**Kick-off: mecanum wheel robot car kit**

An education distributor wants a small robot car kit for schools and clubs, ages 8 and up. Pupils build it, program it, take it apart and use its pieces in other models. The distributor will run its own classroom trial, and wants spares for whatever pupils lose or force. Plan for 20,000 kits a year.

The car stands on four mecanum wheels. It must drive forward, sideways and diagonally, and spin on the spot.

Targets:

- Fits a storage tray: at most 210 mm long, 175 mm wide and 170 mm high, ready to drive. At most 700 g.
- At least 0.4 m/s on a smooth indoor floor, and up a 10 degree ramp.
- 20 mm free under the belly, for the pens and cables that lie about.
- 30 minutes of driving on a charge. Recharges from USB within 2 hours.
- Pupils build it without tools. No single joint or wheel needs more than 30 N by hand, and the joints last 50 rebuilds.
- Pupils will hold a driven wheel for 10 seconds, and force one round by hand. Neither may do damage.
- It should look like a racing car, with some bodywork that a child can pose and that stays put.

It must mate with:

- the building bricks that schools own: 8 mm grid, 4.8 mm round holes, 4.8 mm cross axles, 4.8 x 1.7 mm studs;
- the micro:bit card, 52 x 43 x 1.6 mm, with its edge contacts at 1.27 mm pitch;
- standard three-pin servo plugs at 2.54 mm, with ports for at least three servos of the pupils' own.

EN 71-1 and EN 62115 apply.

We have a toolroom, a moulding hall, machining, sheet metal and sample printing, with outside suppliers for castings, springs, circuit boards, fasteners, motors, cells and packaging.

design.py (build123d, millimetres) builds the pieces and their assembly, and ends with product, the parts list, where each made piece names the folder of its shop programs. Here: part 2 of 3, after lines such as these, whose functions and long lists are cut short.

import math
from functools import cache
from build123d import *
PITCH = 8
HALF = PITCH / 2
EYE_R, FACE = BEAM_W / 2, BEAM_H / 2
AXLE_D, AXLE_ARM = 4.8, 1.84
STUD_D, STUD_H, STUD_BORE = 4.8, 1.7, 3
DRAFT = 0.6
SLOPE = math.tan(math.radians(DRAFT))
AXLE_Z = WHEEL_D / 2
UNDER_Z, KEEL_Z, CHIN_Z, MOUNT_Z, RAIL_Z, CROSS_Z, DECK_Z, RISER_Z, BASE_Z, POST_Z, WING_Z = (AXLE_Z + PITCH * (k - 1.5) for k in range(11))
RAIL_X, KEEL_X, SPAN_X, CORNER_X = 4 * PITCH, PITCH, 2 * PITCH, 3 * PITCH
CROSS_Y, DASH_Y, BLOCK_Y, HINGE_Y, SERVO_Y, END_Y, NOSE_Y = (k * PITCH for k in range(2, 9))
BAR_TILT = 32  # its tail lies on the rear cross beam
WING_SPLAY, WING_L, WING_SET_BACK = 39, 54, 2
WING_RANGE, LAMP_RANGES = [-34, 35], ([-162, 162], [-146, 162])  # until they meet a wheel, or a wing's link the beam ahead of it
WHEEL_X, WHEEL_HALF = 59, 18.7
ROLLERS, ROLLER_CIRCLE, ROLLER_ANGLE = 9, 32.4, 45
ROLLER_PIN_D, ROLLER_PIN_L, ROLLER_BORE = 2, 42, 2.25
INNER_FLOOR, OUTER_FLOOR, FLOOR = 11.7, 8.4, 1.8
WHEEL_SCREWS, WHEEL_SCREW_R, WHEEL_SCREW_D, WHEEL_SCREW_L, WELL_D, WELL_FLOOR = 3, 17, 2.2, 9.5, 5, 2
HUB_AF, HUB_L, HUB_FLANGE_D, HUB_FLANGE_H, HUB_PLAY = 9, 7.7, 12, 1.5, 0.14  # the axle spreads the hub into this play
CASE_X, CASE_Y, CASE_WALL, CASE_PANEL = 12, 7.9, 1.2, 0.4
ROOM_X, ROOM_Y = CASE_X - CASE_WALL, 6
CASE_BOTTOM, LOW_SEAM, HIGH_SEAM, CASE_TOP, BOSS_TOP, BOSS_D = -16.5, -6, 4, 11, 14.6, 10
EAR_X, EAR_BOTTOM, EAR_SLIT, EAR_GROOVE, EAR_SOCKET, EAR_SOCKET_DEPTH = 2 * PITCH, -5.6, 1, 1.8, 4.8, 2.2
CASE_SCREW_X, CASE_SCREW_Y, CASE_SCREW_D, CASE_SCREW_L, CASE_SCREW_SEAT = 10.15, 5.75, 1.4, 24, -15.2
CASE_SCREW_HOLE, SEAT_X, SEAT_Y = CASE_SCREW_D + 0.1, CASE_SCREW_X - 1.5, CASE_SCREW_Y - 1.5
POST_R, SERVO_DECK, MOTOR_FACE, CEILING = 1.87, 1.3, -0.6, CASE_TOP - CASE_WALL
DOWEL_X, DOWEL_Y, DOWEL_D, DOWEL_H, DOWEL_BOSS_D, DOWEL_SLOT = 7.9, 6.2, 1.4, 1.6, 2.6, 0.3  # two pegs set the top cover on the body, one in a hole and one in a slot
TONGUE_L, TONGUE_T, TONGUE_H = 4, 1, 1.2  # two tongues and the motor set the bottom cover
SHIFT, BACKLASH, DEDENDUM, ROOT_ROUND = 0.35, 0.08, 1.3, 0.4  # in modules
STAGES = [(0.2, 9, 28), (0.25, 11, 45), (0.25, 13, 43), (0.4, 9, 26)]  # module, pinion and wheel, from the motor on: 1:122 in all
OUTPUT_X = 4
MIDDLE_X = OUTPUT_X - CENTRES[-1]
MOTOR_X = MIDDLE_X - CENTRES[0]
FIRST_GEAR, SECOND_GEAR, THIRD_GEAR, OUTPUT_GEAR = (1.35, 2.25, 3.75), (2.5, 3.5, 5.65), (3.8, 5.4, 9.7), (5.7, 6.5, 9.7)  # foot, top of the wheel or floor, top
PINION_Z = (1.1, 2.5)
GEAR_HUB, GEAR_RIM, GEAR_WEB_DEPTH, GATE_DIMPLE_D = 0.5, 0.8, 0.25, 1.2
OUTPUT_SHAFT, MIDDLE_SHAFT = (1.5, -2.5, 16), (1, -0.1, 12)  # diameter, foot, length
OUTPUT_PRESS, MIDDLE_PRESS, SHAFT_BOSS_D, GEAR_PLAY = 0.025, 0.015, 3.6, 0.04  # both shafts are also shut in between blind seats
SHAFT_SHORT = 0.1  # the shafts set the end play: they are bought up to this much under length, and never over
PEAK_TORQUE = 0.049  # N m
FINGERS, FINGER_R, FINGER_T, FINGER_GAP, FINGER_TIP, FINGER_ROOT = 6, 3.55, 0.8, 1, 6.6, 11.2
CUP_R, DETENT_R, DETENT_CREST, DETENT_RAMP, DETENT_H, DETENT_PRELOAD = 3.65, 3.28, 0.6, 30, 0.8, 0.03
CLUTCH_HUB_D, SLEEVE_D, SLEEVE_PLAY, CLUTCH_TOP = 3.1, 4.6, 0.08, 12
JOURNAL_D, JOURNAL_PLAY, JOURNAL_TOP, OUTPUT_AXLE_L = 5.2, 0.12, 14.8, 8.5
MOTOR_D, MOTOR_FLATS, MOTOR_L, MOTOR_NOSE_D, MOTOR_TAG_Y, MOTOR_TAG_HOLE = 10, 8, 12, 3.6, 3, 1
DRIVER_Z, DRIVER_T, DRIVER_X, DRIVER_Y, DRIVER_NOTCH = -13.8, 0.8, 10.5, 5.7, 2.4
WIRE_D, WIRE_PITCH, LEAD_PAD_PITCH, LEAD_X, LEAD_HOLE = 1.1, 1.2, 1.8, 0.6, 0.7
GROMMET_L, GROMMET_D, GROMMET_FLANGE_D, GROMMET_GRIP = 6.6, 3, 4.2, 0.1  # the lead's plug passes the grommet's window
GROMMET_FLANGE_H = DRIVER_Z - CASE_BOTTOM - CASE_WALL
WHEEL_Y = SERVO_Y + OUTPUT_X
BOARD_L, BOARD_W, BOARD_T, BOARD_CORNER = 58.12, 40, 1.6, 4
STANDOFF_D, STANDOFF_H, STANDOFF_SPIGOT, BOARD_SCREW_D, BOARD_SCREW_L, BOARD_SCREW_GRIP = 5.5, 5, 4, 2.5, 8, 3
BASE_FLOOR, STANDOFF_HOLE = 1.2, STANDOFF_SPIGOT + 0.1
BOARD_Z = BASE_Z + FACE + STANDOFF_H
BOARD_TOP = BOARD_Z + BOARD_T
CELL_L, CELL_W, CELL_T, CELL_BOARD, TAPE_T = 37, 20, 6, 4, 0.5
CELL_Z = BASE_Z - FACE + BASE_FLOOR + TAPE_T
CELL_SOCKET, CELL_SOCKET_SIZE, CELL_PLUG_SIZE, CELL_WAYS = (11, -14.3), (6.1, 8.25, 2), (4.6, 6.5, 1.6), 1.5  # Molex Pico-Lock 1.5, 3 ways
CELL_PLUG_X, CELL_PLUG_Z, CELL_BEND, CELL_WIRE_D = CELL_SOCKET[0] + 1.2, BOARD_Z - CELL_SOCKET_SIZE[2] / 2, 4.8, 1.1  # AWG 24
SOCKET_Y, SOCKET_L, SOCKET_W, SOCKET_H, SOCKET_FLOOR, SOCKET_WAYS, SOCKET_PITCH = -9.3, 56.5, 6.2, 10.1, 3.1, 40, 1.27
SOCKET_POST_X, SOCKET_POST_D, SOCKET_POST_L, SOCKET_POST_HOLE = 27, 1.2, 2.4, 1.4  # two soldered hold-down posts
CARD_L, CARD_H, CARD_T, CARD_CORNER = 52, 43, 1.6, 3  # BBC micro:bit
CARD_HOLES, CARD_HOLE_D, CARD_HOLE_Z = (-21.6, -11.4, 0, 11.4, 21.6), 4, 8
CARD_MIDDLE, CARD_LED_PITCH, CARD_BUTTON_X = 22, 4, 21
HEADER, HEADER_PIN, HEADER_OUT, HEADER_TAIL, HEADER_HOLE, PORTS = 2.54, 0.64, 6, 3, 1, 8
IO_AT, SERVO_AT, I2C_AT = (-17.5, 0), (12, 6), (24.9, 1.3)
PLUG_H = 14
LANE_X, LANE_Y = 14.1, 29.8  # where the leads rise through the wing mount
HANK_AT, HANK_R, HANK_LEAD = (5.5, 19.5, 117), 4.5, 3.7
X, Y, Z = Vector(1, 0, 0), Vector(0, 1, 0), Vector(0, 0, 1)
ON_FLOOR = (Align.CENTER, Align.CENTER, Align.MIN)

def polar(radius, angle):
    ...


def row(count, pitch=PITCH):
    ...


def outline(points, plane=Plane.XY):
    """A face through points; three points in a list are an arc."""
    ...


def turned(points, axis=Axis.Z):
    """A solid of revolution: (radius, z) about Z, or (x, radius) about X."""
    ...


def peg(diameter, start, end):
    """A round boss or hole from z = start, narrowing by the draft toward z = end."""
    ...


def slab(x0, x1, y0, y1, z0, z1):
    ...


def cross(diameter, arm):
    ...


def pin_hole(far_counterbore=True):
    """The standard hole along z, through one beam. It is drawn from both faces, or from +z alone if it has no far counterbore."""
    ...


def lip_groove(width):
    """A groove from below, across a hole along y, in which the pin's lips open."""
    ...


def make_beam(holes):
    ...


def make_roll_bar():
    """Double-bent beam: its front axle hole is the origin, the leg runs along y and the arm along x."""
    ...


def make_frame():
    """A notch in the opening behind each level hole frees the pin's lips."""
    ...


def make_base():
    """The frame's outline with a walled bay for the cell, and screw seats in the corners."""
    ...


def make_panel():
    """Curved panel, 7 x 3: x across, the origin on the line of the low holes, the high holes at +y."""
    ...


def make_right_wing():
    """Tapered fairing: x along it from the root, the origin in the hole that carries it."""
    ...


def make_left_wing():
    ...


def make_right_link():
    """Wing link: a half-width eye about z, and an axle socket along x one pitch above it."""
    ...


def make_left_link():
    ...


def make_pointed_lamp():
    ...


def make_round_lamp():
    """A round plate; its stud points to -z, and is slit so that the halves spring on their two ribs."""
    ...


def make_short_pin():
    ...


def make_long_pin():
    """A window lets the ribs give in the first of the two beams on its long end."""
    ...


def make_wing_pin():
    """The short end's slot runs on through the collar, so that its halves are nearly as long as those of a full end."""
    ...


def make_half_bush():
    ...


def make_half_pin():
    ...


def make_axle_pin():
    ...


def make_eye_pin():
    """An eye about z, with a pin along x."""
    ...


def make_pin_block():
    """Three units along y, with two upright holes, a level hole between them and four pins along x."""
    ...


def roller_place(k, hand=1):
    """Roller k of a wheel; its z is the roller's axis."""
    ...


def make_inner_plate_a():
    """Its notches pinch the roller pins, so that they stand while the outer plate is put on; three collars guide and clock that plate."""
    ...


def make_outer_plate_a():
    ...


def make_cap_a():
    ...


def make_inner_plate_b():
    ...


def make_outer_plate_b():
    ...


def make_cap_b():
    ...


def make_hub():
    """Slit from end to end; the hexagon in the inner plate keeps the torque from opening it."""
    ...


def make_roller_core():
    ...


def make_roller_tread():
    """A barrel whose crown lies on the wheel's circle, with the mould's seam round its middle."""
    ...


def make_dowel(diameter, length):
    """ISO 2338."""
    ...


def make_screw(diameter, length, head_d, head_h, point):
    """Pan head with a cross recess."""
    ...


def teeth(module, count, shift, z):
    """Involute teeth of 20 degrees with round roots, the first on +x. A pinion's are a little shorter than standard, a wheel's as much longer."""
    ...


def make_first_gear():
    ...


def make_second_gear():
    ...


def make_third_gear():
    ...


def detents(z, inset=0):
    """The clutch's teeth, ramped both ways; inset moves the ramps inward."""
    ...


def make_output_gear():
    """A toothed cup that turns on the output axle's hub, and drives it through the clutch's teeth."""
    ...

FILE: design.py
def make_output_axle():
    """The hub, the clutch's fingers hanging from their flange, the journal and the cross axle. The bore's end takes the thrust of a wheel being pushed on."""
    foot, top, hub = OUTPUT_GEAR[0], JOURNAL_TOP, CLUTCH_HUB_D / 2
    lean, inside, gap = SLOPE * (FINGER_ROOT - FINGER_TIP), FINGER_R - FINGER_T, FINGER_GAP / 2
    with BuildPart(mode=Mode.PRIVATE) as fingers:
        add(turned([(inside, FINGER_TIP), (FINGER_R, FINGER_TIP), (FINGER_R + lean, FINGER_ROOT), (inside - lean, FINGER_ROOT)]))
        with PolarLocations(0, FINGERS):
            add(extrude(outline([(-gap, FINGER_TIP), (gap, FINGER_TIP), (gap - lean, FINGER_ROOT), (lean - gap, FINGER_ROOT)], Plane.YZ), CUP_R, X, mode=Mode.PRIVATE), mode=Mode.SUBTRACT)
        extrude(detents(FINGER_TIP, DETENT_PRELOAD), DETENT_H + 0.2, mode=Mode.SUBTRACT)
    with BuildPart() as axle:
        extrude(Pos(0, 0, top) * cross(AXLE_D, AXLE_ARM), OUTPUT_AXLE_L)
        add(turned([(0, top), (AXLE_D, top), (AXLE_D, top + PITCH - 1), (AXLE_D / 2 + 0.05, top + PITCH), (AXLE_D / 2 - 0.4, top + OUTPUT_AXLE_L), (0, top + OUTPUT_AXLE_L)]), mode=Mode.INTERSECT)
        add(turned([(0, foot), (hub - 0.15, foot), (hub, foot + 0.3), (hub, FINGER_ROOT), (FINGER_R + lean, FINGER_ROOT), (FINGER_R + lean, CLUTCH_TOP), (JOURNAL_D / 2, CLUTCH_TOP), (JOURNAL_D / 2, top), (0, top)]))
        add(fingers.part)
        Cylinder((OUTPUT_SHAFT[0] + GEAR_PLAY) / 2, sum(OUTPUT_SHAFT[1:]), align=ON_FLOOR, mode=Mode.SUBTRACT)
    return axle.part


def make_pinion():
    with BuildPart() as pinion:
        extrude(teeth(*STAGES[0][:2], SHIFT, PINION_Z[0]), PINION_Z[1] - PINION_Z[0], Z)
        Cylinder(0.4, PINION_Z[1], align=ON_FLOOR, mode=Mode.SUBTRACT)
    return pinion.part


def motor_section(tight=0):
    with BuildSketch() as sketch:
        Circle((MOTOR_D - tight) / 2)
        Rectangle(MOTOR_FLATS - tight, MOTOR_D + 1, mode=Mode.INTERSECT)
    return sketch.sketch


def make_motor_can():
    """Size M10; its front face is z = 0."""
    with BuildPart() as can:
        extrude(motor_section(), -MOTOR_L)
        Cylinder(MOTOR_NOSE_D / 2, 0.7, align=ON_FLOOR)
        with Locations(*[(0, side * MOTOR_TAG_Y, -MOTOR_L - 0.9) for side in (1, -1)]):
            Cylinder(0.4, 1.8)
        with Locations((0, 0, 1 - MOTOR_L)):
            Cylinder(3.6, MOTOR_L - 2, align=ON_FLOOR, mode=Mode.SUBTRACT)
            Cylinder(0.42, MOTOR_L, align=ON_FLOOR, mode=Mode.SUBTRACT)
    return can.part


def make_motor_rotor():
    return turned([(0, 1.05 - MOTOR_L), (3.4, 1.05 - MOTOR_L), (3.4, -1.05), (0.4, -1.05), (0.4, PINION_Z[1] - MOTOR_FACE), (0, PINION_Z[1] - MOTOR_FACE)])


def case_screws():
    return [(x * CASE_SCREW_X, y * CASE_SCREW_Y) for x in (1, -1) for y in (1, -1)]


def case_block(z0, z1, parting, panel_from, panel_to):
    """A slice of the case: draft on its ends, three sunk panels in each side."""
    lean = lambda z: CASE_X - SLOPE * abs(z - parting)
    heights = sorted({z0, parting, z1})
    with BuildPart() as block:
        extrude(outline([*[(lean(z), z) for z in heights], *[(-lean(z), z) for z in heights[::-1]]], Plane.XZ), CASE_Y, both=True)
        with Locations(*[(x, side * CASE_Y, (panel_from + panel_to) / 2) for x in row(3, 7.5) for side in (1, -1)]):
            Box(6.6, 2 * CASE_PANEL, panel_to - panel_from, mode=Mode.SUBTRACT)
    return block.part


def case_dowels():
    return [(DOWEL_X, -DOWEL_Y), (-DOWEL_X, DOWEL_Y)]


def case_room(mouth, floor, x0=-ROOM_X, dowels=()):
    """A room inside the case, round the screw posts and the pegs' bosses; it narrows from its mouth to its floor."""
    lean = SLOPE * abs(floor - mouth)
    with BuildPart() as room:
        loft([outline([(x0 + d, d - ROOM_Y), (ROOM_X - d, d - ROOM_Y), (ROOM_X - d, ROOM_Y - d), (x0 + d, ROOM_Y - d)], Plane.XY.offset(z)) for z, d in ((mouth, 0), (floor, lean))], ruled=True)
        add([Pos(*at) * peg(diameter, floor, mouth) for diameter, places in ((2 * POST_R, case_screws()), (DOWEL_BOSS_D, dowels)) for at in places], mode=Mode.SUBTRACT)
    return room.part


def seat(diameter, mouth, floor, lead=0.2):
    """A plain bore from z = mouth, with a lead-in."""
    way = math.copysign(lead, floor - mouth)
    return turned([(0, mouth), (diameter / 2 + lead, mouth), (diameter / 2, mouth + way), (diameter / 2, floor), (0, floor)])


def make_servo_top():
    near, far = case_dowels()
    with BuildPart() as cover:
        add(case_block(HIGH_SEAM, CASE_TOP, HIGH_SEAM, HIGH_SEAM + 0.9, CASE_TOP - 0.9))
        with Locations((OUTPUT_X, 0)):
            add(peg(BOSS_D, CASE_TOP, BOSS_TOP))
        with BuildSketch(Plane.XY.offset(CASE_TOP)):
            with Locations((MIDDLE_X + 1, 0)):
                RectangleRounded(7, 4.4, 1)
        extrude(amount=2.4, taper=DRAFT)
        add(case_room(HIGH_SEAM, CEILING, dowels=case_dowels()), mode=Mode.SUBTRACT)
        with Locations((OUTPUT_X, 0)):
            add([peg(2 * FINGER_R + 0.5, CEILING, CLUTCH_TOP + 0.1), seat(JOURNAL_D + JOURNAL_PLAY, CLUTCH_TOP + 0.1, BOSS_TOP)], mode=Mode.SUBTRACT)
        with Locations((MIDDLE_X, 0)):
            add(seat(MIDDLE_SHAFT[0] + 0.02, CEILING, sum(MIDDLE_SHAFT[1:]) + 0.2), mode=Mode.SUBTRACT)
        with BuildSketch(Plane.XY.offset(HIGH_SEAM)):
            with Locations(near):
                Circle(DOWEL_D / 2)
            with Locations(far):
                SlotCenterToCenter(DOWEL_SLOT, DOWEL_D, rotation=-math.degrees(math.atan2(DOWEL_Y, DOWEL_X)))
        extrude(amount=DOWEL_H + 0.3, mode=Mode.SUBTRACT)
        with Locations(*case_screws()):
            add(peg(0.8 * CASE_SCREW_D + 0.05, HIGH_SEAM, CASE_SCREW_SEAT + CASE_SCREW_L + 0.8), mode=Mode.SUBTRACT)
    return cover.part


def make_servo_body():
    tip = EAR_X + FACE
    with BuildPart() as body:
        add(case_block(LOW_SEAM, HIGH_SEAM, 0, LOW_SEAM - 1, HIGH_SEAM + 1))
        for side in (1, -1):
            ear = [(CASE_X - 0.5, EAR_BOTTOM), (tip + SLOPE * EAR_BOTTOM, EAR_BOTTOM), (tip, 0), (tip - SLOPE * HIGH_SEAM, HIGH_SEAM), (CASE_X - 0.5, HIGH_SEAM)]
            extrude(outline([(side * x, z) for x, z in ear], Plane.XZ), CASE_Y, both=True)
            slit = [(-EAR_SLIT / 2 - 0.07, LOW_SEAM), (-EAR_SLIT / 2, 0), (-EAR_SLIT / 2 - 0.07, 6), (EAR_SLIT / 2 + 0.07, 6), (EAR_SLIT / 2, 0), (EAR_SLIT / 2 + 0.07, LOW_SEAM)]
            extrude(outline(slit, Plane.YZ.offset(side * (CASE_X + 0.2))), PITCH, X * side, mode=Mode.SUBTRACT)
        with GridLocations(2 * EAR_X, 0, 2, 1):
            add(lip_groove(EAR_GROOVE), mode=Mode.SUBTRACT)
        with GridLocations(2 * EAR_X, PITCH + 0.4, 2, 2):
            add(slab(-EAR_SOCKET / 2, EAR_SOCKET / 2, 0.1 - EAR_SOCKET / 2, EAR_SOCKET / 2 - 0.1, LOW_SEAM, EAR_BOTTOM + EAR_SOCKET_DEPTH), mode=Mode.SUBTRACT)
        with GridLocations(2 * EAR_X, PITCH, 2, 2):
            add(turned([(STUD_BORE / 2, HIGH_SEAM), (STUD_D / 2, HIGH_SEAM), (STUD_D / 2, HIGH_SEAM + STUD_H), (STUD_BORE / 2, HIGH_SEAM + STUD_H)]))
        with Locations(*[Plane((x * EAR_X, y * HALF, 0), X, Y * y) for x in (1, -1) for y in (1, -1)]):
            add(pin_hole(False), mode=Mode.SUBTRACT)
        add(case_room(HIGH_SEAM, SERVO_DECK, dowels=case_dowels()), mode=Mode.SUBTRACT)
        add(case_room(LOW_SEAM, MOTOR_FACE, MOTOR_X + MOTOR_FLATS / 2 + CASE_WALL), mode=Mode.SUBTRACT)
        loft([Pos(MOTOR_X, 0, z) * motor_section(tight) for z, tight in ((MOTOR_FACE, 0.08), (LOW_SEAM, -0.04))], ruled=True, mode=Mode.SUBTRACT)
        with Locations((MOTOR_X, 0)):
            Cylinder(MOTOR_NOSE_D / 2 + 0.05, HIGH_SEAM, mode=Mode.SUBTRACT)
        with Locations((OUTPUT_X, 0)):
            add(peg(SHAFT_BOSS_D, SERVO_DECK, SECOND_GEAR[0] - 0.1))
            add(peg(SHAFT_BOSS_D, MOTOR_FACE, OUTPUT_SHAFT[1] - 1.5))
        for x, (diameter, foot, _), press, mouth in ((OUTPUT_X, OUTPUT_SHAFT, OUTPUT_PRESS, SECOND_GEAR[0] - 0.1), (MIDDLE_X, MIDDLE_SHAFT, MIDDLE_PRESS, SERVO_DECK)):
            with Locations((x, 0)):
                add(seat(diameter - press, mouth, foot, 0.1), mode=Mode.SUBTRACT)
        with BuildSketch(Plane.XY.offset(SERVO_DECK)):  # room for the first gear's gate
            with Locations((MIDDLE_X, 0)):
                Circle(MIDDLE_SHAFT[0] / 2 + GEAR_HUB + 1.2)
                Circle(MIDDLE_SHAFT[0] / 2 + GEAR_HUB, mode=Mode.SUBTRACT)
        extrude(amount=-GEAR_WEB_DEPTH, mode=Mode.SUBTRACT)
        with Locations(*[(*at, HIGH_SEAM) for at in case_dowels()]):
            add(turned([(0, 0), (DOWEL_D / 2 - 0.01, 0), (DOWEL_D / 2 - 0.01, DOWEL_H - 0.3), (DOWEL_D / 2 - 0.2, DOWEL_H), (0, DOWEL_H)]))
        # Each tongue stands on a rib, and lies against the bottom cover's wall and screw post
        tongue_x, tongue_y = CASE_SCREW_X - POST_R - TONGUE_L / 2 - 0.03, ROOM_Y - TONGUE_T / 2 - 0.05
        for z, size, depth, taper in ((MOTOR_FACE, (TONGUE_L + 1.4, TONGUE_T + 0.6), MOTOR_FACE - LOW_SEAM, DRAFT), (LOW_SEAM, (TONGUE_L, TONGUE_T), TONGUE_H, 4)):
            with BuildSketch(Plane.XY.offset(z)):
                with Locations((tongue_x, tongue_y), (tongue_x, -tongue_y)):
                    Rectangle(*size)
            extrude(amount=-depth, taper=taper)
        with Locations(*case_screws()):
            add([peg(CASE_SCREW_HOLE + 2 * SLOPE * abs(seam), seam, 0) for seam in (LOW_SEAM, HIGH_SEAM)], mode=Mode.SUBTRACT)
    return body.part


def make_servo_bottom():
    floor = CASE_BOTTOM + CASE_WALL
    with BuildPart() as cover:
        add(case_block(CASE_BOTTOM, LOW_SEAM, LOW_SEAM, CASE_BOTTOM + 0.9, LOW_SEAM + 1))
        add(case_room(LOW_SEAM, floor), mode=Mode.SUBTRACT)
        loft([Pos(MOTOR_X, 0, z) * motor_section(tight) for z, tight in ((DRIVER_Z, -0.02), (LOW_SEAM, -0.2))], ruled=True, mode=Mode.SUBTRACT)
        with Locations((0, 0, floor)), GridLocations(2 * SEAT_X + 1.5, 2 * SEAT_Y + 1, 2, 2):
            Box(3.5, 3, DRIVER_Z - floor - 0.2, align=ON_FLOOR)  # ledges under the board's corners
        with Locations((0, 0, CASE_BOTTOM)), GridLocations(2 * SEAT_X + 5, 2 * SEAT_Y + 5, 2, 2):
            Box(5, 5, CASE_SCREW_SEAT - CASE_BOTTOM, align=ON_FLOOR, mode=Mode.SUBTRACT)  # seats for the screw heads
        with Locations(*case_screws()):
            add(peg(CASE_SCREW_HOLE + 0.17, LOW_SEAM, CASE_SCREW_SEAT), mode=Mode.SUBTRACT)
        with BuildSketch(Plane.XY.offset(CASE_BOTTOM)):
            with Locations((LEAD_X, 0)):
                SlotCenterToCenter(GROMMET_L, GROMMET_D - 0.08)
        extrude(amount=CASE_WALL, mode=Mode.SUBTRACT)
    return cover.part


def make_grommet():
    """It grips the lead's three wires and leads them straight into the board's holes; its flange lies against the board, and takes their pull to the bottom cover."""
    with BuildPart() as grommet:
        for width, height in ((GROMMET_FLANGE_D, GROMMET_FLANGE_H), (GROMMET_D, -CASE_WALL)):
            with BuildSketch():
                SlotCenterToCenter(GROMMET_L, width)
            extrude(amount=height)
        with GridLocations(LEAD_PAD_PITCH, 0, 3, 1):
            Hole((WIRE_D - GROMMET_GRIP) / 2)
    return grommet.part


def driver_outline():
    x, y = DRIVER_X - DRIVER_NOTCH, DRIVER_Y - DRIVER_NOTCH + 0.5
    corner = [(DRIVER_X, y), (x + 0.8, y), (x, y + 0.8), (x, DRIVER_Y)]
    upper = corner + [(-a, b) for a, b in corner[::-1]]
    return upper + [(a, -b) for a, b in upper[::-1]]


def make_servo_board():
    with BuildPart() as board:
        extrude(outline(driver_outline()), DRIVER_T, Z)
        with Locations((MOTOR_X, MOTOR_TAG_Y), (MOTOR_X, -MOTOR_TAG_Y)):
            Hole(MOTOR_TAG_HOLE / 2)
        with Locations(*[(LEAD_X + x, 0) for x in row(3, LEAD_PAD_PITCH)]):
            Hole(LEAD_HOLE / 2)
    return board.part


# ---------------------------------------------------------------- Electronics
def header_pins():
    """Each header's rows as (centre, pins in the row)."""
    return ([((IO_AT[0], IO_AT[1] + y), PORTS) for y in row(3, HEADER)], [((SERVO_AT[0], SERVO_AT[1] + y), PORTS) for y in row(3, HEADER)], [((I2C_AT[0], I2C_AT[1] + y), 2) for y in row(4, HEADER)])


def make_expansion_board():
    with BuildPart() as board:
        with BuildSketch():
            RectangleRounded(BOARD_L, BOARD_W, BOARD_CORNER)
            with GridLocations(2 * CORNER_X, 2 * CROSS_Y, 2, 2):
                Circle(STANDOFF_HOLE / 2, mode=Mode.SUBTRACT)
            with Locations(*[(x + dx, y) for rows in header_pins() for (x, y), count in rows for dx in row(count, HEADER)]):
                Circle(HEADER_HOLE / 2, mode=Mode.SUBTRACT)
            with Locations(*[(side * SOCKET_POST_X, SOCKET_Y) for side in (1, -1)]):
                Circle(SOCKET_POST_HOLE / 2, mode=Mode.SUBTRACT)
        extrude(amount=BOARD_T)
    return board.part


def make_standoff():
    return turned([(BOARD_SCREW_D / 2, -STANDOFF_H), (STANDOFF_D / 2, -STANDOFF_H), (STANDOFF_D / 2, 0), (STANDOFF_SPIGOT / 2, 0), (STANDOFF_SPIGOT / 2, BOARD_T - 0.2), (BOARD_SCREW_D / 2, BOARD_T - 0.2)])


def make_header_pins(count):
    with BuildPart() as pins:
        with Locations(*[(x, 0, -HEADER_TAIL) for x in row(count, HEADER)]):
            Box(HEADER_PIN, HEADER_PIN, HEADER_TAIL + HEADER + HEADER_OUT, align=ON_FLOOR)
    return pins.part


def make_header_bar(count):
    with BuildPart() as bar:
        with BuildSketch():
            with GridLocations(HEADER, 0, count, 1):
                Rectangle(HEADER, HEADER - 0.04)
                Rectangle(HEADER_PIN - 0.02, HEADER_PIN - 0.02, mode=Mode.SUBTRACT)
        extrude(amount=HEADER)
    return bar.part


def make_servo_plug():
    with BuildPart() as plug:
        Box(HEADER - 0.06, 3 * HEADER + 0.2, PLUG_H, align=ON_FLOOR)
        with GridLocations(0, HEADER, 1, 3):
            Box(HEADER_PIN - 0.02, HEADER_PIN - 0.02, HEADER_OUT + 0.5, align=ON_FLOOR, mode=Mode.SUBTRACT)
            with Locations((0, 0, PLUG_H)):
                Box(1.6, 1.6, 4, mode=Mode.SUBTRACT)
    return plug.part


def make_card_socket():
    with BuildPart() as socket:
        with BuildSketch():
            RectangleRounded(SOCKET_L, SOCKET_W, 1)
        extrude(amount=SOCKET_H)
        with Locations((0, 0, SOCKET_FLOOR)):
            Box(CARD_L + 0.2, CARD_T - 0.04, SOCKET_H, align=ON_FLOOR, mode=Mode.SUBTRACT)
        with Locations(*[(side * SOCKET_POST_X, 0, -SOCKET_POST_L) for side in (1, -1)]):
            Cylinder(SOCKET_POST_D / 2, SOCKET_POST_L, align=ON_FLOOR)
    return socket.part


def make_card_board():
    """x along its lower edge, y up, z out of the display's face."""
    with BuildPart() as card:
        with BuildSketch():
            RectangleRounded(CARD_L, CARD_H, CARD_CORNER, align=(Align.CENTER, Align.MIN))
            with Locations(*[(x, CARD_HOLE_Z) for x in CARD_HOLES]):
                Circle(CARD_HOLE_D / 2 + 0.05, mode=Mode.SUBTRACT)
        extrude(amount=CARD_T / 2, both=True)
    return card.part


def make_card_contacts():
    face, gold = CARD_T / 2, 0.03
    with BuildPart() as contacts:
        with BuildSketch(Plane.XY.offset(face), Plane.XY.offset(-face - gold)):
            with Locations(*[(x, CARD_HOLE_Z / 2 + 1.7) for x in CARD_HOLES]):
                SlotOverall(CARD_HOLE_Z + 2, 5.4, rotation=90)
            with Locations(*[(x, 3.5) for x in row(SOCKET_WAYS, SOCKET_PITCH) if abs(x) < 22 and min(abs(x - pad) for pad in CARD_HOLES) > 3.3]):
                Rectangle(0.9, 5.5)
        extrude(amount=gold)
        with Locations(*[(x, CARD_HOLE_Z) for x in CARD_HOLES]):
            Cylinder(CARD_HOLE_D / 2 + 0.05, CARD_T)
            Cylinder(CARD_HOLE_D / 2, 2 * CARD_T, mode=Mode.SUBTRACT)
    return contacts.part


def card_keys():
    """Buttons A and B on the face, reset on the back."""
    return [Pos(side * CARD_BUTTON_X, CARD_MIDDLE, CARD_T / 2) for side in (1, -1)] + [Pos(-9.5, CARD_H - 3.8, -CARD_T / 2) * Rot(0, 180, 0)]


def make_card_metal():
    """The buttons' cases and the USB socket."""
    with BuildPart() as metal:
        with Locations(*card_keys()):
            Box(6, 6, 3.4, align=ON_FLOOR)
            with GridLocations(4.5, 7, 2, 2):
                Box(0.7, 1, 1.6, align=ON_FLOOR)
        with Locations((0, CARD_H - 1.8, -CARD_T / 2 - 1.3)):
            Box(7.5, 5.6, 2.6)
            with Locations((0, 1, 0)):
                Box(6.9, 5, 1.9, mode=Mode.SUBTRACT)
    return metal.part


def make_card_chips():
    """The buttons' plungers; processor, USB interface and motion sensor."""
    with BuildPart() as chips:
        with Locations(*[key * Pos(0, 0, 3.4) for key in card_keys()]):
            Cylinder(1.75, 1, align=ON_FLOOR)
        for x, y, size in ((15.5, 31, 6), (-14, 28.5, 5), (21.5, 17.5, 2)):
            with Locations((x, y, -CARD_T / 2 - 0.45)):
                Box(size, size, 0.9)
    return chips.part


def make_card_leds():
    """The 5 x 5 display and the battery socket."""
    with BuildPart() as leds:
        with Locations((0, CARD_MIDDLE, CARD_T / 2)):
            with GridLocations(CARD_LED_PITCH, CARD_LED_PITCH, 5, 5):
                Box(0.9, 1.8, 0.7, align=ON_FLOOR)
        with Locations((-18.8, CARD_H - 3.8, -CARD_T / 2 - 2.6)):
            Box(8, 7.4, 5.2)
            with Locations((0, 1.5, 0)):
                Box(6, 6, 3.6, mode=Mode.SUBTRACT)
    return leds.part


def make_cell():
    with BuildPart() as cell:
        Box(CELL_L, CELL_W, CELL_T, align=ON_FLOOR)
        fillet(cell.edges().filter_by(Axis.X), 1.5)
    return cell.part


def make_cell_socket():
    with BuildPart() as socket:
        Box(*CELL_SOCKET_SIZE)
        with Locations((CELL_PLUG_X - CELL_SOCKET[0], 0)):
            Box(CELL_PLUG_SIZE[0], *[size - 0.02 for size in CELL_PLUG_SIZE[1:]], mode=Mode.SUBTRACT)
    return socket.part


def make_cell_plug():
    with BuildPart() as plug:
        Box(*CELL_PLUG_SIZE)
        with Locations(*[(CELL_PLUG_SIZE[0] / 2, y) for y in row(3, CELL_WAYS)]):
            Box(3, 1.2, 1.2, mode=Mode.SUBTRACT)
    return plug.part


def make_cell_tape():
    with BuildPart() as tape:
        Box(CELL_L - 2 * CELL_BOARD, CELL_W - 6, TAPE_T, align=ON_FLOOR)
    return tape.part


# ---------------------------------------------------------------- Where everything stands
SIDES = (1, -1)  # left, right
CORNERS = [(1, -1), (1, 1), (-1, -1), (-1, 1)]  # side and end, in the order of the servo ports 1 to 4
WHEELS = ["front left", "rear left", "front right", "rear right"]
WHEEL_TURN = [63, 29, -13, -8]
HANDS = [-side * end for side, end in CORNERS]
BAR_WAY = Vector(0, *polar(1, -BAR_TILT))


def placed(at, x_way=X, z_way=Z):
    return Plane(Vector(at), x_way, z_way).location


def servo_place(k):
    side, end = CORNERS[k]
    return placed((side * RAIL_X, end * SERVO_Y, AXLE_Z), Y * end, X * side)


def wheel_place(k):
    side, end = CORNERS[k]
    return placed((side * WHEEL_X, end * WHEEL_Y, AXLE_Z), Z, X * side) * Rot(0, 0, WHEEL_TURN[k])


def gear_places(k):
    """Output, third, second and first gear and the motor's pinion, each turned into mesh with the one before."""
    side, end = CORNERS[k]
    angle, places = 90 * side * end + WHEEL_TURN[k], []
    for x, toward, (_, pinion, wheel) in zip((OUTPUT_X, MIDDLE_X, OUTPUT_X, MIDDLE_X), (180, 0, 180, 180), STAGES[::-1]):
        places.append(servo_place(k) * Pos(x, 0) * Rot(0, 0, angle))
        angle = toward + 180 + 180 / pinion - (angle - toward) * wheel / pinion
    return places + [servo_place(k) * Pos(MOTOR_X, 0) * Rot(0, 0, angle)]


def wing_ways(side):
    """Along the wing, and outward across it."""
    along = Vector(*polar(1, 90 - side * WING_SPLAY))
    return along, along.cross(Z) * side


def wing_hinge(side):
    return Vector(side * KEEL_X, HINGE_Y, POST_Z) + wing_ways(side)[1] * HALF


def wing_root(side):
    return wing_hinge(side) + Z * PITCH + wing_ways(side)[0] * (HALF - WING_SET_BACK)


def pin_table():
    """Every pin as (piece, step of assembly, collar, the way its +x end points, the copies it snaps into). Those of keel"""
    pins = []
    for k, (side, end) in enumerate(CORNERS, 1):
        x, rail, mount, servo = side * RAIL_X, f"Rail-{1 + (side < 0)}", f"Mount beam-{k}", f"Servo body-{k}"
        half, under = 1 + (end > 0), f"Cross beam-{3 + (end > 0)}"
        keel = f"Rail-{3 + (side < 0)}"
        pins += [("Grey pin", f"mount {k} down", (x, end * NOSE_Y, MOUNT_Z - HALF), -Z, [mount, servo]),
                 ("Grey pin", f"mount {k} up", (x, end * END_Y, MOUNT_Z + HALF), Z, [mount, rail]),
                 ("Long pin", f"mount {k} down", (x, end * BLOCK_Y, MOUNT_Z - HALF), -Z, [rail, servo]),
                 ("Grey pin", "rails", (x, end * CROSS_Y, RAIL_Z + HALF), Z, [rail, f"Cross beam-{half}"]),
                 ("Grey pin", "under", (x, end * BLOCK_Y, UNDER_Z + HALF), Z, [under, servo]),
                 ("Grey pin", "under", (side * KEEL_X, end * BLOCK_Y, UNDER_Z + HALF), Z, [under, keel]),
                 ("Long pin", "frames", (side * CORNER_X, end * CROSS_Y, CROSS_Z + HALF), -Z, [f"Cross beam-{half}", "Frame-2"]),
                 ("Black pin", "base", (side * KEEL_X, end * CROSS_Y, RISER_Z + HALF), Z, ["Frame-2", "Base-1"])]
    for n, side in enumerate(SIDES, 1):
        along, outward = wing_ways(side)
        pins += [("Grey pin", "chin", (side * KEEL_X, -END_Y - HALF, CHIN_Z), -Y, [f"Eye pin-{n}", "Chin beam-1"]),
                 ("Long pin", "hood", (side * SPAN_X, -END_Y, RAIL_Z + HALF), Z, ["Nose beam-2", "Panel-1"]),
                 ("Axle pin", "lamps", (side * CORNER_X, -NOSE_Y - HALF, RAIL_Z), Y, ["Nose beam-1"]),
                 ("Half pin", "studs", (side * KEEL_X, -BLOCK_Y, DECK_Z + HALF), -Z, ["Pin block-1"]),
                 ("Grey pin", "dash", (side * SPAN_X, -CROSS_Y - HALF, DECK_Z), -Y, ["Frame-1", "Deck beam-1"]),
                 ("Axle pin", f"roll bar {n}", (side * (RAIL_X - HALF), -HINGE_Y, DECK_Z), X * -side, ["Panel-1"]),
                 ("Black pin", "light bar", (side * SPAN_X, -CROSS_Y - HALF, BASE_Z), -Y, ["Base-1", "Deck beam-2"]),
                 ("Black pin", "tail shelf", (side * SPAN_X, END_Y, MOUNT_Z + HALF), Z, ["Nose beam-3", "Panel-2"]),
                 ("Grey pin", f"tail {n}", (side * (RAIL_X - HALF), HINGE_Y, CROSS_Z), X * side, ["Panel-2", f"Eye pin-{n + 4}"]),
                 ("Black pin", "wing mount", (side * SPAN_X, CROSS_Y + HALF, RISER_Z), Y, ["Frame-2", "Deck beam-3"]),
                 ("Black pin", "saddles", (side * KEEL_X, BLOCK_Y, RISER_Z + HALF), Z, ["Pin block-2", f"Saddle beam-{n}"]),
                 ("Black pin", "tie", (side * KEEL_X, DASH_Y, BASE_Z + HALF), Z, [f"Saddle beam-{n}", "Saddle beam-3"]),
                 ("Wing pin", f"hinge {n}", wing_hinge(side), -outward, [f"Eye pin-{n + 8}", ("Left link-1", "Right link-1")[n - 1]]),
                 ("Axle pin", f"wing {n}", wing_root(side), along, [("Left wing-1", "Right wing-1")[n - 1]])]
    return pins + [("Axle pin", "tail lamp", (0, DASH_Y, POST_Z + HALF), -Z, ["Saddle beam-3"])]


def pin_places(piece):
    slot = lambda step, way: BAR_WAY if step.startswith("roll bar") else Z if abs(way.Z) < 0.5 else Y
    return [placed(at, way, slot(step, way)) for name, step, at, way, _ in pin_table() if name == piece]


def pin_names():
    table = pin_table()
    return [f"{name}-{sum(other[0] == name for other in table[:k + 1])}" for k, (name, *_) in enumerate(table)]


def eye_pin_table():
    """Each pin with an eye as (the eye's centre, the way its pin points, the eye's axis, the copy it snaps into)."""
    return [*[((side * KEEL_X, -END_Y, CHIN_Z), -Z, Y, f"Rail-{n + 2}") for n, side in enumerate(SIDES, 1)],
            *[((side * SPAN_X, -END_Y, RAIL_Z), -Y, Z, "Nose beam-1") for side in SIDES],
            *[((side * RAIL_X, HINGE_Y, CROSS_Z), -Z, X, f"Rail-{n}") for n, side in enumerate(SIDES, 1)],
            *[((side * SPAN_X, SERVO_Y, RISER_Z), -Y, Z, "Deck beam-4") for side in SIDES],
            *[((side * KEEL_X, HINGE_Y, POST_Z), -Z, wing_ways(side)[1], f"Saddle beam-{n}") for n, side in enumerate(SIDES, 1)]]


def port_x(k):
    """Where the plug of wheel k stands on the servo header."""
    return SERVO_AT[0] + row(PORTS, HEADER)[PORTS - 2 - k]


def lead_points(k, wire):
    """One wire (-1, 0, 1) of a servo's lead: from its board, inboard of the rail, up behind the base and round the hank into its plug."""
    side, end = CORNERS[k]
    across, lane = wire * end * WIRE_PITCH, LANE_Y + 0.7 * end
    start = (servo_place(k) * Pos(LEAD_X + wire * LEAD_PAD_PITCH, 0, DRIVER_Z)).position
    mirror_x = lambda x, y, z: (side * x, y, z)
    points = [[tuple(start), tuple(X * -side)], [mirror_x(RAIL_X + CASE_BOTTOM - 0.3, start.Y, AXLE_Z), tuple(X * -side)], [mirror_x(11.6, end * SERVO_Y + across, AXLE_Z + 4.4), tuple(Z)]]
    if end < 0:
        points += [[mirror_x(15, across - SERVO_Y, MOUNT_Z + 1)], [mirror_x(22.5 - across * 0.7, across * 0.7 + 2 - SERVO_Y, RAIL_Z)], [mirror_x(25 - across, -BLOCK_Y, RAIL_Z + 2.6), tuple(Y)],
                   [mirror_x(23 - across, 0, RAIL_Z + 1)], [mirror_x(16 - across, DASH_Y - 3, RAIL_Z)]]
    else:
        points += [[mirror_x(13 - across * 0.7, HINGE_Y + 3 + across * 0.7, MOUNT_Z + 1)], [mirror_x(LANE_X - across, lane + 2.5, RAIL_Z)]]
    points += [[mirror_x(LANE_X - across, lane, z), tuple(Z)] for z in (CROSS_Z + 2, BASE_Z + 1)] + [[mirror_x(13 - across, lane - 1.2, POST_Z + 2)], [mirror_x(10.6 - across, lane - 4.2, WING_Z - 1.5)], [mirror_x(7.2 - across, lane - 4.6, WING_Z + 3.5)]]
    radius, turns = HANK_R + WIRE_PITCH * (0, 2, 1, 3)[k], 1 + (end > 0)
    for angle in range(0, 360 * turns + 61, 60):
        y, z = polar(radius, angle)
        x = HANK_AT[0] + HANK_LEAD * angle / 360 - (11 * max(0, 1 - angle / 180) if side < 0 else 0)
        points.append([(x - across * side, HANK_AT[1] + y, HANK_AT[2] + z)])
    top = Vector(port_x(k), SERVO_AT[1] - wire * HEADER, BOARD_TOP + HEADER + PLUG_H)
    points += [[((top.X + x) / 2 - across * side, top.Y / 2 + 9, top.Z + 5.5 + k * 0.6)], [tuple(top + Z), tuple(-Z)], [tuple(top - Z * 2), tuple(-Z)]]
    return [["chassis", *point] for point in points]

def cell_lead_points(wire):
    """Plus, minus or the thermistor's wire (-1, 0, 1): from the protection board at the cell's far end, along its top and round into the plug. So the board can be held well clear while it is plugged in."""
    bend, mouth = CELL_BEND + wire * CELL_WAYS, CELL_PLUG_X + CELL_PLUG_SIZE[0] / 2
    y, start = CELL_SOCKET[1] - wire * CELL_WAYS, CELL_BOARD - CELL_L / 2
    lane, over = y + 2 * bend, CELL_Z + CELL_T + 1
    points = [[(start, lane, CELL_Z + CELL_T), (0.8, 0, 0.6)], [(start + 4, lane, over), tuple(X)], [(mouth, lane, over), tuple(X)], [(mouth + bend, y + bend, (over + CELL_PLUG_Z) / 2), tuple(-Y)],
              [(mouth, y, CELL_PLUG_Z), tuple(-X)], [(mouth - 1.5, y, CELL_PLUG_Z), tuple(-X)]]
    return [["chassis", *point] for point in points]


if __name__ == "__main__":
    beam = {holes: make_beam(holes) for holes in (3, 5, 7, 9, 15)}
    frame, panel, roll_bar, eye_pin, pin_block = make_frame(), make_panel(), make_roll_bar(), make_eye_pin(), make_pin_block()
    short_pin, long_pin, axle_pin, half_pin, wing_pin = make_short_pin(), make_long_pin(), make_axle_pin(), make_half_pin(), make_wing_pin()
    pointed_lamp, round_lamp = make_pointed_lamp(), make_round_lamp()
    inner_b, outer_b, cap_b, hub, core, tread = make_inner_plate_b(), make_outer_plate_b(), make_cap_b(), make_hub(), make_roller_core(), make_roller_tread()
    roller_pin, output_shaft, middle_shaft = make_dowel(ROLLER_PIN_D, ROLLER_PIN_L), make_dowel(OUTPUT_SHAFT[0], OUTPUT_SHAFT[2]), make_dowel(MIDDLE_SHAFT[0], MIDDLE_SHAFT[2])
    wheel_screw, case_screw, board_screw = make_screw(WHEEL_SCREW_D, WHEEL_SCREW_L, 4.2, 1.8, 1.76), make_screw(CASE_SCREW_D, CASE_SCREW_L, 2.65, 1.15, 1.12), make_screw(BOARD_SCREW_D, BOARD_SCREW_L, 5, 2.1, 0.3)
    servo_top, servo_body, servo_bottom, servo_board, can, rotor = make_servo_top(), make_servo_body(), make_servo_bottom(), make_servo_board(), make_motor_can(), make_motor_rotor()
    output_axle, grommet = make_output_axle(), make_grommet()
    output_gear, third_gear, second_gear, first_gear, pinion = make_output_gear(), make_third_gear(), make_second_gear(), make_first_gear(), make_pinion()
    long_bar, short_bar, long_pins, short_pins, plug, standoff = make_header_bar(PORTS), make_header_bar(2), make_header_pins(PORTS), make_header_pins(2), make_servo_plug(), make_standoff()

    corners = range(len(CORNERS))
    servos, wheels, gears = [servo_place(k) for k in corners], [wheel_place(k) for k in corners], [gear_places(k) for k in corners]
    hand_a, hand_b = [k for k in corners if HANDS[k] > 0], [k for k in corners if HANDS[k] < 0]
    rollers = [wheels[k] * roller_place(n, HANDS[k]) for k in corners for n in range(ROLLERS)]
    inward = Rot(180, 0, 0)
    board_corners = [Pos(side * CORNER_X, end * CROSS_Y) for side, end in CORNERS]
    io_rows, servo_rows, i2c_rows = [[Pos(*at, BOARD_TOP) for at, _ in rows] for rows in header_pins()]
    card = placed((0, SOCKET_Y, BOARD_TOP + SOCKET_FLOOR), X, -Y)

    assembly = Compound(children=[
        *[placed((side * x, 0, z), Y) * beam[15] for x, z in ((RAIL_X, RAIL_Z), (KEEL_X, KEEL_Z)) for side in SIDES],  # Rail
        *[placed((side * RAIL_X, end * SERVO_Y, MOUNT_Z), Y) * beam[5] for side, end in CORNERS],  # Mount beam
        *[Pos(0, end * y, z) * beam[9] for y, z in ((CROSS_Y, CROSS_Z), (BLOCK_Y, UNDER_Z)) for end in (-1, 1)],  # Cross beam
        *[place * beam[7] for place in (placed((0, -NOSE_Y, RAIL_Z), X, Y), Pos(0, -END_Y, MOUNT_Z), Pos(0, END_Y, MOUNT_Z))],  # Nose beam
        *[placed((0, y, z), X, Y) * beam[5] for y, z in ((-DASH_Y, DECK_Z), (-DASH_Y, BASE_Z), (DASH_Y, RISER_Z), (HINGE_Y, RISER_Z))],  # Deck beam
        placed((0, -NOSE_Y, CHIN_Z), X, Y) * beam[3],  # Chin beam-1
        *[place * beam[3] for place in (*[placed((side * KEEL_X, BLOCK_Y, BASE_Z), Y) for side in SIDES], Pos(0, DASH_Y, POST_Z))],  # Saddle beam
        *[Pos(0, 0, z) * frame for z in (DECK_Z, RISER_Z)],  # Frame
        *[place * panel for place in (Pos(0, -END_Y, CROSS_Z), placed((0, END_Y, RAIL_Z), -X))],  # Panel
        *[placed((side * RAIL_X, -HINGE_Y, DECK_Z), BAR_WAY, X) * roll_bar for side in SIDES],  # Roll bar
        *[placed(at, way, axis) * eye_pin for at, way, axis, _ in eye_pin_table()],  # Eye pin
        *[placed((0, y, z), Y) * pin_block for y, z in ((-BLOCK_Y, DECK_Z), (BLOCK_Y, RISER_Z))],  # Pin block
        *[place * short_pin for place in pin_places("Grey pin")],  # Grey pin
        *[place * short_pin for place in pin_places("Black pin")],  # Black pin
        *[place * long_pin for place in pin_places("Long pin")],  # Long pin
        *[place * axle_pin for place in pin_places("Axle pin")],  # Axle pin
        *[place * half_pin for place in pin_places("Half pin")],  # Half pin
        *[place * wing_pin for place in pin_places("Wing pin")],  # Wing pin
        *[place * pointed_lamp for place in (*[placed((side * CORNER_X, -NOSE_Y - PITCH, RAIL_Z), X * -side, -Y) for side in SIDES], placed((0, DASH_Y, WING_Z + HALF), Y))],  # Pointed lamp
        placed((0, DASH_Y, WING_Z - HALF / 2), Y) * make_half_bush(),  # Half bush-1
        *[placed((x, -DASH_Y - FACE, BASE_Z), X, -Y) * round_lamp for x in row(3)],  # Round lamp
        placed(wing_hinge(1), wing_ways(1)[0], wing_ways(1)[1]) * make_left_link(),  # Left link-1
        placed(wing_hinge(-1), wing_ways(-1)[0], -wing_ways(-1)[1]) * make_right_link(),  # Right link-1
        placed(wing_root(1) + wing_ways(1)[0] * 0.1, wing_ways(1)[0]) * make_left_wing(),  # Left wing-1
        placed(wing_root(-1) + wing_ways(-1)[0] * 0.1, wing_ways(-1)[0]) * make_right_wing(),  # Right wing-1
        *[place * servo_body for place in servos],  # Servo body
        *[place * servo_top for place in servos],  # Servo top
        *[place * servo_bottom for place in servos],  # Servo bottom
        *[place * Pos(LEAD_X, 0, CASE_BOTTOM + CASE_WALL) * grommet for place in servos],  # Lead grommet
        *[place * Pos(0, 0, DRIVER_Z) * servo_board for place in servos],  # Servo board
        *[place * Pos(*at, CASE_SCREW_SEAT) * inward * case_screw for place in servos for at in case_screws()],  # Servo screw
        *[place * Pos(OUTPUT_X, 0, OUTPUT_SHAFT[1]) * output_shaft for place in servos],  # Output shaft
        *[place * Pos(MIDDLE_X, 0, MIDDLE_SHAFT[1]) * middle_shaft for place in servos],  # Middle shaft
        *[place * Pos(MOTOR_X, 0, MOTOR_FACE) * can for place in servos],  # Motor stator
        *[train[4] * Pos(0, 0, MOTOR_FACE) * rotor for train in gears],  # Motor rotor
        *[train[4] * pinion for train in gears],  # Pinion
        *[train[3] * first_gear for train in gears],  # First gear
        *[train[2] * second_gear for train in gears],  # Second gear
        *[train[1] * third_gear for train in gears],  # Third gear
        *[train[0] * output_gear for train in gears],  # Output gear
        *[train[0] * output_axle for train in gears],  # Output axle
        *[wheels[k] * inward * make_inner_plate_a() for k in hand_a],  # Inner plate A
        *[wheels[k] * inward * inner_b for k in hand_b],  # Inner plate B
        *[wheels[k] * make_outer_plate_a() for k in hand_a],  # Outer plate A
        *[wheels[k] * outer_b for k in hand_b],  # Outer plate B
        *[wheels[k] * make_cap_a() for k in hand_a],  # Wheel cap A
        *[wheels[k] * cap_b for k in hand_b],  # Wheel cap B
        *[place * Pos(0, 0, HUB_L - INNER_FLOOR) * hub for place in wheels],  # Wheel hub
        *[place * Pos(*polar(WHEEL_SCREW_R, 360 * n / WHEEL_SCREWS), -WELL_FLOOR) * inward * wheel_screw for place in wheels for n in range(WHEEL_SCREWS)],  # Wheel screw
        *[place * Pos(0, 0, -ROLLER_PIN_L / 2) * roller_pin for place in rollers],  # Roller pin
        *[place * core for place in rollers],  # Roller core
        *[place * tread for place in rollers],  # Roller tyre
        Pos(0, 0, BASE_Z) * make_base(),  # Base-1
        Pos(0, 0, CELL_Z - TAPE_T) * make_cell_tape(),  # Cell tape-1
        Pos(0, 0, CELL_Z) * make_cell(),  # Battery cell-1
        Pos(*CELL_SOCKET, CELL_PLUG_Z) * make_cell_socket(),  # Cell socket-1
        Pos(CELL_PLUG_X, CELL_SOCKET[1], CELL_PLUG_Z) * make_cell_plug(),  # Cell plug-1
        Pos(0, 0, BOARD_Z) * make_expansion_board(),  # Expansion board-1
        *[place * Pos(0, 0, BOARD_Z) * standoff for place in board_corners],  # Standoff
        *[place * Pos(0, 0, BASE_Z + FACE - BOARD_SCREW_GRIP) * inward * board_screw for place in board_corners],  # Board screw
        Pos(0, SOCKET_Y, BOARD_TOP) * make_card_socket(),  # Card socket-1
        *[place * long_pins for place in io_rows + servo_rows],  # Header pins
        *[rows[0] * long_bar for rows in (io_rows, servo_rows)],  # Signal header
        *[rows[1] * long_bar for rows in (io_rows, servo_rows)],  # Supply header
        *[rows[2] * long_bar for rows in (io_rows, servo_rows)],  # Ground header
        *[place * short_pins for place in i2c_rows],  # Bus pins
        *[place * short_bar for place in i2c_rows[:2]],  # Bus signal header
        i2c_rows[2] * short_bar,  # Bus supply header-1
        i2c_rows[3] * short_bar,  # Bus ground header-1
        *[Pos(port_x(k), SERVO_AT[1], BOARD_TOP + HEADER) * plug for k in corners],  # Servo plug
        card * make_card_board(),  # Card-1
        card * make_card_contacts(),  # Card contacts-1
        card * make_card_metal(),  # Card buttons-1
        card * make_card_chips(),  # Card chips-1
        card * make_card_leds(),  # Card display-1
    ])

    GREEN, YELLOW, GREY, BLACK, BLUE, WHITE, RED = "#a8cf1c plastic", "#f7ce0a plastic", "#b4b6b6 plastic", "#18191b plastic", "#1478d2 plastic", "#f0f0f0 plastic", "#c4121a clear"
    ABS, POM = "ABS", "acetal (POM)"
    moulded = {"Rail": ("beam_15", ABS, GREEN), "Mount beam": ("beam_5", ABS, YELLOW), "Cross beam": ("beam_9", ABS, GREEN), "Nose beam": ("beam_7", ABS, GREEN), "Deck beam": ("beam_5", ABS, GREEN),
               "Chin beam": ("beam_3", ABS, YELLOW), "Saddle beam": ("beam_3", ABS, BLACK), "Frame": ("frame", ABS, GREY), "Base": ("base", ABS, GREY), "Panel": ("panel", ABS, YELLOW),
               "Roll bar": ("roll_bar", ABS, YELLOW), "Left wing": ("left_wing", ABS, GREEN), "Right wing": ("right_wing", ABS, GREEN), "Left link": ("left_link", ABS, BLACK),
               "Right link": ("right_link", ABS, BLACK), "Pointed lamp": ("pointed_lamp", "PC", RED), "Round lamp": ("round_lamp", "PC", RED),
               "Eye pin": ("eye_pin", POM, BLACK), "Pin block": ("pin_block", POM, BLACK), "Grey pin": ("short_pin", POM, GREY), "Black pin": ("short_pin", POM, BLACK), "Long pin": ("long_pin", POM, BLUE),
               "Axle pin": ("axle_pin", POM, BLUE), "Half pin": ("half_pin", POM, GREY), "Wing pin": ("wing_pin", POM, BLUE),
               "Servo body": ("servo_body", ABS, GREEN), "Servo top": ("servo_top", ABS, GREEN), "Servo bottom": ("servo_bottom", ABS, GREEN),
               "First gear": ("first_gear", POM, WHITE), "Second gear": ("second_gear", POM, WHITE), "Third gear": ("third_gear", POM, WHITE), "Output gear": ("output_gear", POM, WHITE),
               "Output axle": ("output_axle", POM, WHITE), "Lead grommet": ("grommet", "TPE", "black rubber"), "Half bush": ("half_bush", POM, BLACK),
               "Inner plate A": ("inner_plate_a", ABS, YELLOW), "Inner plate B": ("inner_plate_b", ABS, YELLOW), "Outer plate A": ("outer_plate_a", ABS, YELLOW), "Outer plate B": ("outer_plate_b", ABS, YELLOW),
               "Wheel cap A": ("cap_a", ABS, BLACK), "Wheel cap B": ("cap_b", ABS, BLACK), "Wheel hub": ("hub", POM, WHITE), "Roller core": ("roller_core", POM, WHITE),
               "Roller tyre": ("roller_tread", "TPE", "#2c2d2f rubber")}
    MOTOR, CARD = "brushed DC motor M10, 8 x 10 x 12, 4.8 V, 16800 rpm, 0.55 A stalled, with a 9-tooth pinion", "BBC micro:bit computer card, 3.3 V"
    LONG_HEADER, SHORT_HEADER = "coloured pin strip, 8 ways at 2.54", "coloured pin strip, 2 ways at 2.54"
    bought = lambda name, material, finish, grams, **more: {"bought": name, "material": material, "finish": finish, "grams": grams, **more}
    pieces = {**{name: {"folder": folder, "material": material, "finish": finish} for name, (folder, material, finish) in moulded.items()},
              "Servo board": {"folder": "servo_board", "material": "FR4", "finish": "green"},
              "Expansion board": {"folder": "expansion_board", "material": "FR4", "finish": "white"},
              "Servo screw": {"bought": f"TAPPING {CASE_SCREW_D}x{CASE_SCREW_L}"}, "Wheel screw": {"bought": f"TAPPING {WHEEL_SCREW_D}x{WHEEL_SCREW_L}"},
              "Board screw": {"bought": f"ISO7045 M{BOARD_SCREW_D}x{BOARD_SCREW_L}"}, "Roller pin": {"bought": f"ISO2338 {ROLLER_PIN_D}x{ROLLER_PIN_L}"},
              **{name: bought(f"hardened dowel pin {diameter} m6 x {length}, length +0/-{SHAFT_SHORT}", "bearing steel 100Cr6", "steel", round(0.006 * diameter ** 2 * length, 2))
                 for name, (diameter, _, length) in (("Output shaft", OUTPUT_SHAFT), ("Middle shaft", MIDDLE_SHAFT))},
              "Motor stator": bought(MOTOR, "steel", "nickel", 2.2), "Motor rotor": bought(MOTOR, "steel", "copper", 1.2), "Pinion": bought(MOTOR, "brass", "brass", 0.03),
              "Battery cell": bought("lithium polymer pouch cell 602035 with protection board and thermistor, 3.7 V, 0.4 Ah, 15 C discharge, 1 C charge", "cell in aluminium foil", "aluminium", 10),
              "Cell socket": bought("Molex Pico-Lock socket 504050-0391, 3 ways at 1.5, 3.5 A", "PA6", BLACK, 0.15), "Cell plug": bought("Molex Pico-Lock plug 504051-0301, 3 ways at 1.5", "PA6", BLACK, 0.07),
              "Cell tape": bought("double-sided foam tape 0.5", "foam", "white", 0.1),
              "Standoff": bought("solder-in standoff M2.5, 5.5 x 5", "brass", "nickel", 0.8, threads=[{"male": False, "d": BOARD_SCREW_D, "pitch": 0.45, "from": [0, 0, -STANDOFF_H], "to": [0, 0, BOARD_T - 0.2]}]),
              "Card socket": bought("micro:bit edge connector socket, 2 x 40 ways at 1.27, upright, with two hold-down posts", "PA6-GF30", YELLOW, 4.5),
              "Header pins": bought(LONG_HEADER, "brass", "tin", 0.32), "Signal header": bought(LONG_HEADER, "PBT-GF30", YELLOW, 0.16),
              "Supply header": bought(LONG_HEADER, "PBT-GF30", "red plastic", 0.16), "Ground header": bought(LONG_HEADER, "PBT-GF30", BLACK, 0.16),
              "Bus pins": bought(SHORT_HEADER, "brass", "tin", 0.08), "Bus signal header": bought(SHORT_HEADER, "PBT-GF30", BLUE, 0.04),
              "Bus supply header": bought(SHORT_HEADER, "PBT-GF30", "red plastic", 0.04), "Bus ground header": bought(SHORT_HEADER, "PBT-GF30", BLACK, 0.04),
              "Servo plug": bought("servo lead plug, 3 ways at 2.54", "PBT-GF30", BLACK, 0.4),
              "Card": bought(CARD, "FR4", "#1c2023 paint", 7), "Card contacts": bought(CARD, "copper", "gold", 0.2), "Card buttons": bought(CARD, "steel", "nickel", 1.3),
              "Card chips": bought(CARD, "epoxy", BLACK, 0.4), "Card display": bought(CARD, "epoxy", "#efe6c8 plastic", 0.6)}

    # Bodies, joints and the gear trains
    inner, outer, cap = [[f"{part} {'A' if HANDS[k] > 0 else 'B'}-{1 + (k > 1)}" for k in corners] for part in ("Inner plate", "Outer plate", "Wheel cap")]
    numbers = lambda k, count: range(k * count + 1, (k + 1) * count + 1)
    way = lambda place: list(Plane(place).z_dir)
    bodies, joints, couples, drives, joins = {"chassis": ["Rail-1"]}, [], [], [], []
    for k, wheel in enumerate(WHEELS):
        n = k + 1
        hinge = lambda name, on, place, axis: joints.append({"name": name, "type": "hinge", "on": on, "moves": name, "at": list(place.position), "axis": axis})
        bodies[wheel] = [f"Output gear-{n}", f"Output axle-{n}", f"Wheel hub-{n}", inner[k], outer[k], cap[k], *[f"Wheel screw-{m}" for m in numbers(k, WHEEL_SCREWS)], *[f"Roller pin-{m}" for m in numbers(k, ROLLERS)]]
        hinge(wheel, "chassis", gears[k][0] * Pos(0, 0, CASE_TOP), list(X))
        leader, leading = wheel, f"Output gear-{n}"
        for stage, (name, (_, small, large)) in enumerate(zip(("Third gear", "Second gear", "First gear", "Pinion"), STAGES[::-1]), 1):
            follower = f"{wheel} {'rotor' if name == 'Pinion' else name.lower()}"
            bodies[follower] = [f"{name}-{n}", *[f"Motor rotor-{n}"] * (name == "Pinion")]
            hinge(follower, "chassis", gears[k][stage] * Pos(0, 0, HIGH_SEAM), list(X))
            couples.append({"follows": follower, "drive": leader, "ratio": -large / small, "between": [f"{name}-{n}", leading]})
            leader, leading = follower, f"{name}-{n}"
        for m in numbers(k, ROLLERS):
            bodies[f"roller {m}"] = [f"Roller core-{m}", f"Roller tyre-{m}"]
            hinge(f"roller {m}", wheel, rollers[m - 1], way(rollers[m - 1]))
            joins.append([f"Roller tyre-{m}", f"Roller core-{m}", "overmould"])
        drives.append({"joint": wheel, "by": [f"Motor stator-{n}", f"Motor rotor-{n}"], "rated": 0.016, "peak": PEAK_TORQUE, "speed": 720})  # rated torque and speed are estimates
        joins += [[f"Lead grommet-{n}", f"Servo bottom-{n}", "press"],
                  [f"Output axle-{n}", f"Wheel hub-{n}", "press"], [cap[k], outer[k], "snap"], [f"Servo board-{n}", f"Motor stator-{n}", "solder"],
                  *[[f"{name}-{n}", f"Servo body-{n}", "press"] for name in ("Motor stator", "Output shaft", "Middle shaft")],
                  [f"Standoff-{n}", "Expansion board-1", "solder"], *[[f"Servo plug-{n}", f"Header pins-{m}", "press"] for m in (4, 5, 6)]]

    names, table = pin_names(), pin_table()
    pins = lambda stage: [name for name, entry in zip(names, table) if entry[1] == stage]
    joins += [[name, host, "snap"] for name, entry in zip(names, table) for host in entry[4]]
    joins += [[f"Eye pin-{n}", entry[3], "snap"] for n, entry in enumerate(eye_pin_table(), 1)]
    joins += [["Pin block-1", "Panel-1", "snap"], ["Pin block-1", "Deck beam-1", "snap"], ["Pin block-2", "Deck beam-3", "snap"], ["Pin block-2", "Deck beam-4", "snap"],
              *[[pins("tail lamp")[0], copy, "press"] for copy in ("Half bush-1", "Pointed lamp-3")], *[[f"Round lamp-{n}", "Deck beam-2", "press"] for n in (1, 2, 3)],
              ["Cell tape-1", "Base-1", "glue"], ["Battery cell-1", "Cell tape-1", "glue"], ["Card socket-1", "Expansion board-1", "solder"], ["Card-1", "Card socket-1", "press"],
              *[[f"Card {part}-1", "Card-1", "solder"] for part in ("buttons", "chips", "display")],
              ["Cell socket-1", "Expansion board-1", "solder"], ["Cell plug-1", "Cell socket-1", "press"],
              *[[f"Header pins-{n}", "Expansion board-1", "solder"] for n in range(1, 7)], *[[f"Bus pins-{n}", "Expansion board-1", "solder"] for n in range(1, 5)]]
    bars = [f"{name} header-{n}" for n in (1, 2) for name in ("Signal", "Supply", "Ground")]
    bus_bars = ["Bus signal header-1", "Bus signal header-2", "Bus supply header-1", "Bus ground header-1"]
    joins += [[f"{strip} pins-{n}", bar, "press"] for strip, copies in (("Header", bars), ("Bus", bus_bars)) for n, bar in enumerate(copies, 1)]
    joins += [*[[pins(f"mount {n} down")[1], f"Mount beam-{n}", "press"] for n in range(1, 5)], *[[pin, "Frame-1", "press"] for pin in pins("frames")],
              *[[pin, f"Eye pin-{n}", "press"] for n, pin in enumerate(pins("hood"), 3)]]  # the long pins' friction ribs
    for n, (side, hand) in enumerate(zip(SIDES, ("Left", "Right")), 1):
        # Wings and nose lamps are posed by hand, and stay by the friction ribs of their slotted pins.
        wing, lamp = f"{hand.lower()} wing", f"{hand.lower()} lamp"
        bodies[wing], bodies[lamp] = [f"{hand} link-1", *pins(f"wing {n}"), f"{hand} wing-1"], [pins("lamps")[n - 1], f"Pointed lamp-{n}"]
        joints += [{"name": wing, "type": "hinge", "on": "chassis", "moves": wing, "at": list(wing_hinge(side)), "axis": list(wing_ways(side)[1] * side), "range": WING_RANGE,
                    "holds_by": [*pins(f"hinge {n}"), f"{hand} link-1"]},
                   {"name": lamp, "type": "hinge", "on": "chassis", "moves": lamp, "at": [side * CORNER_X, -NOSE_Y, RAIL_Z], "axis": [0, -side, 0], "range": LAMP_RANGES[n - 1],
                    "holds_by": [pins("lamps")[n - 1], "Nose beam-1"]}]
        joins += [[pins("lamps")[n - 1], f"Pointed lamp-{n}", "press"], [pins(f"roll bar {n}")[0], f"Roll bar-{n}", "press"], [pins(f"wing {n}")[0], f"{hand} link-1", "press"]]

    # Order of assembly: servos, wheels and the board at the factory, then the kit as its user builds it.
    # The clutch's cup is packed with silicone grease (NLGI 2, safe on ABS and acetal) before the axle goes in; the gears' teeth, the shafts and the journal get the same as they are stacked.
    # Each lead is threaded through its grommet and soldered into the board, and its plug is passed through the bottom cover's window; leads are left out of the order
    def put(copies, source=None, travel=20):
        step = {"put": [copies] if isinstance(copies, str) else copies}
        return step if source is None else {**step, "from": list(source), "travel": travel}

    group = lambda name, *steps: {"group": name, "steps": list(steps)}
    order = []
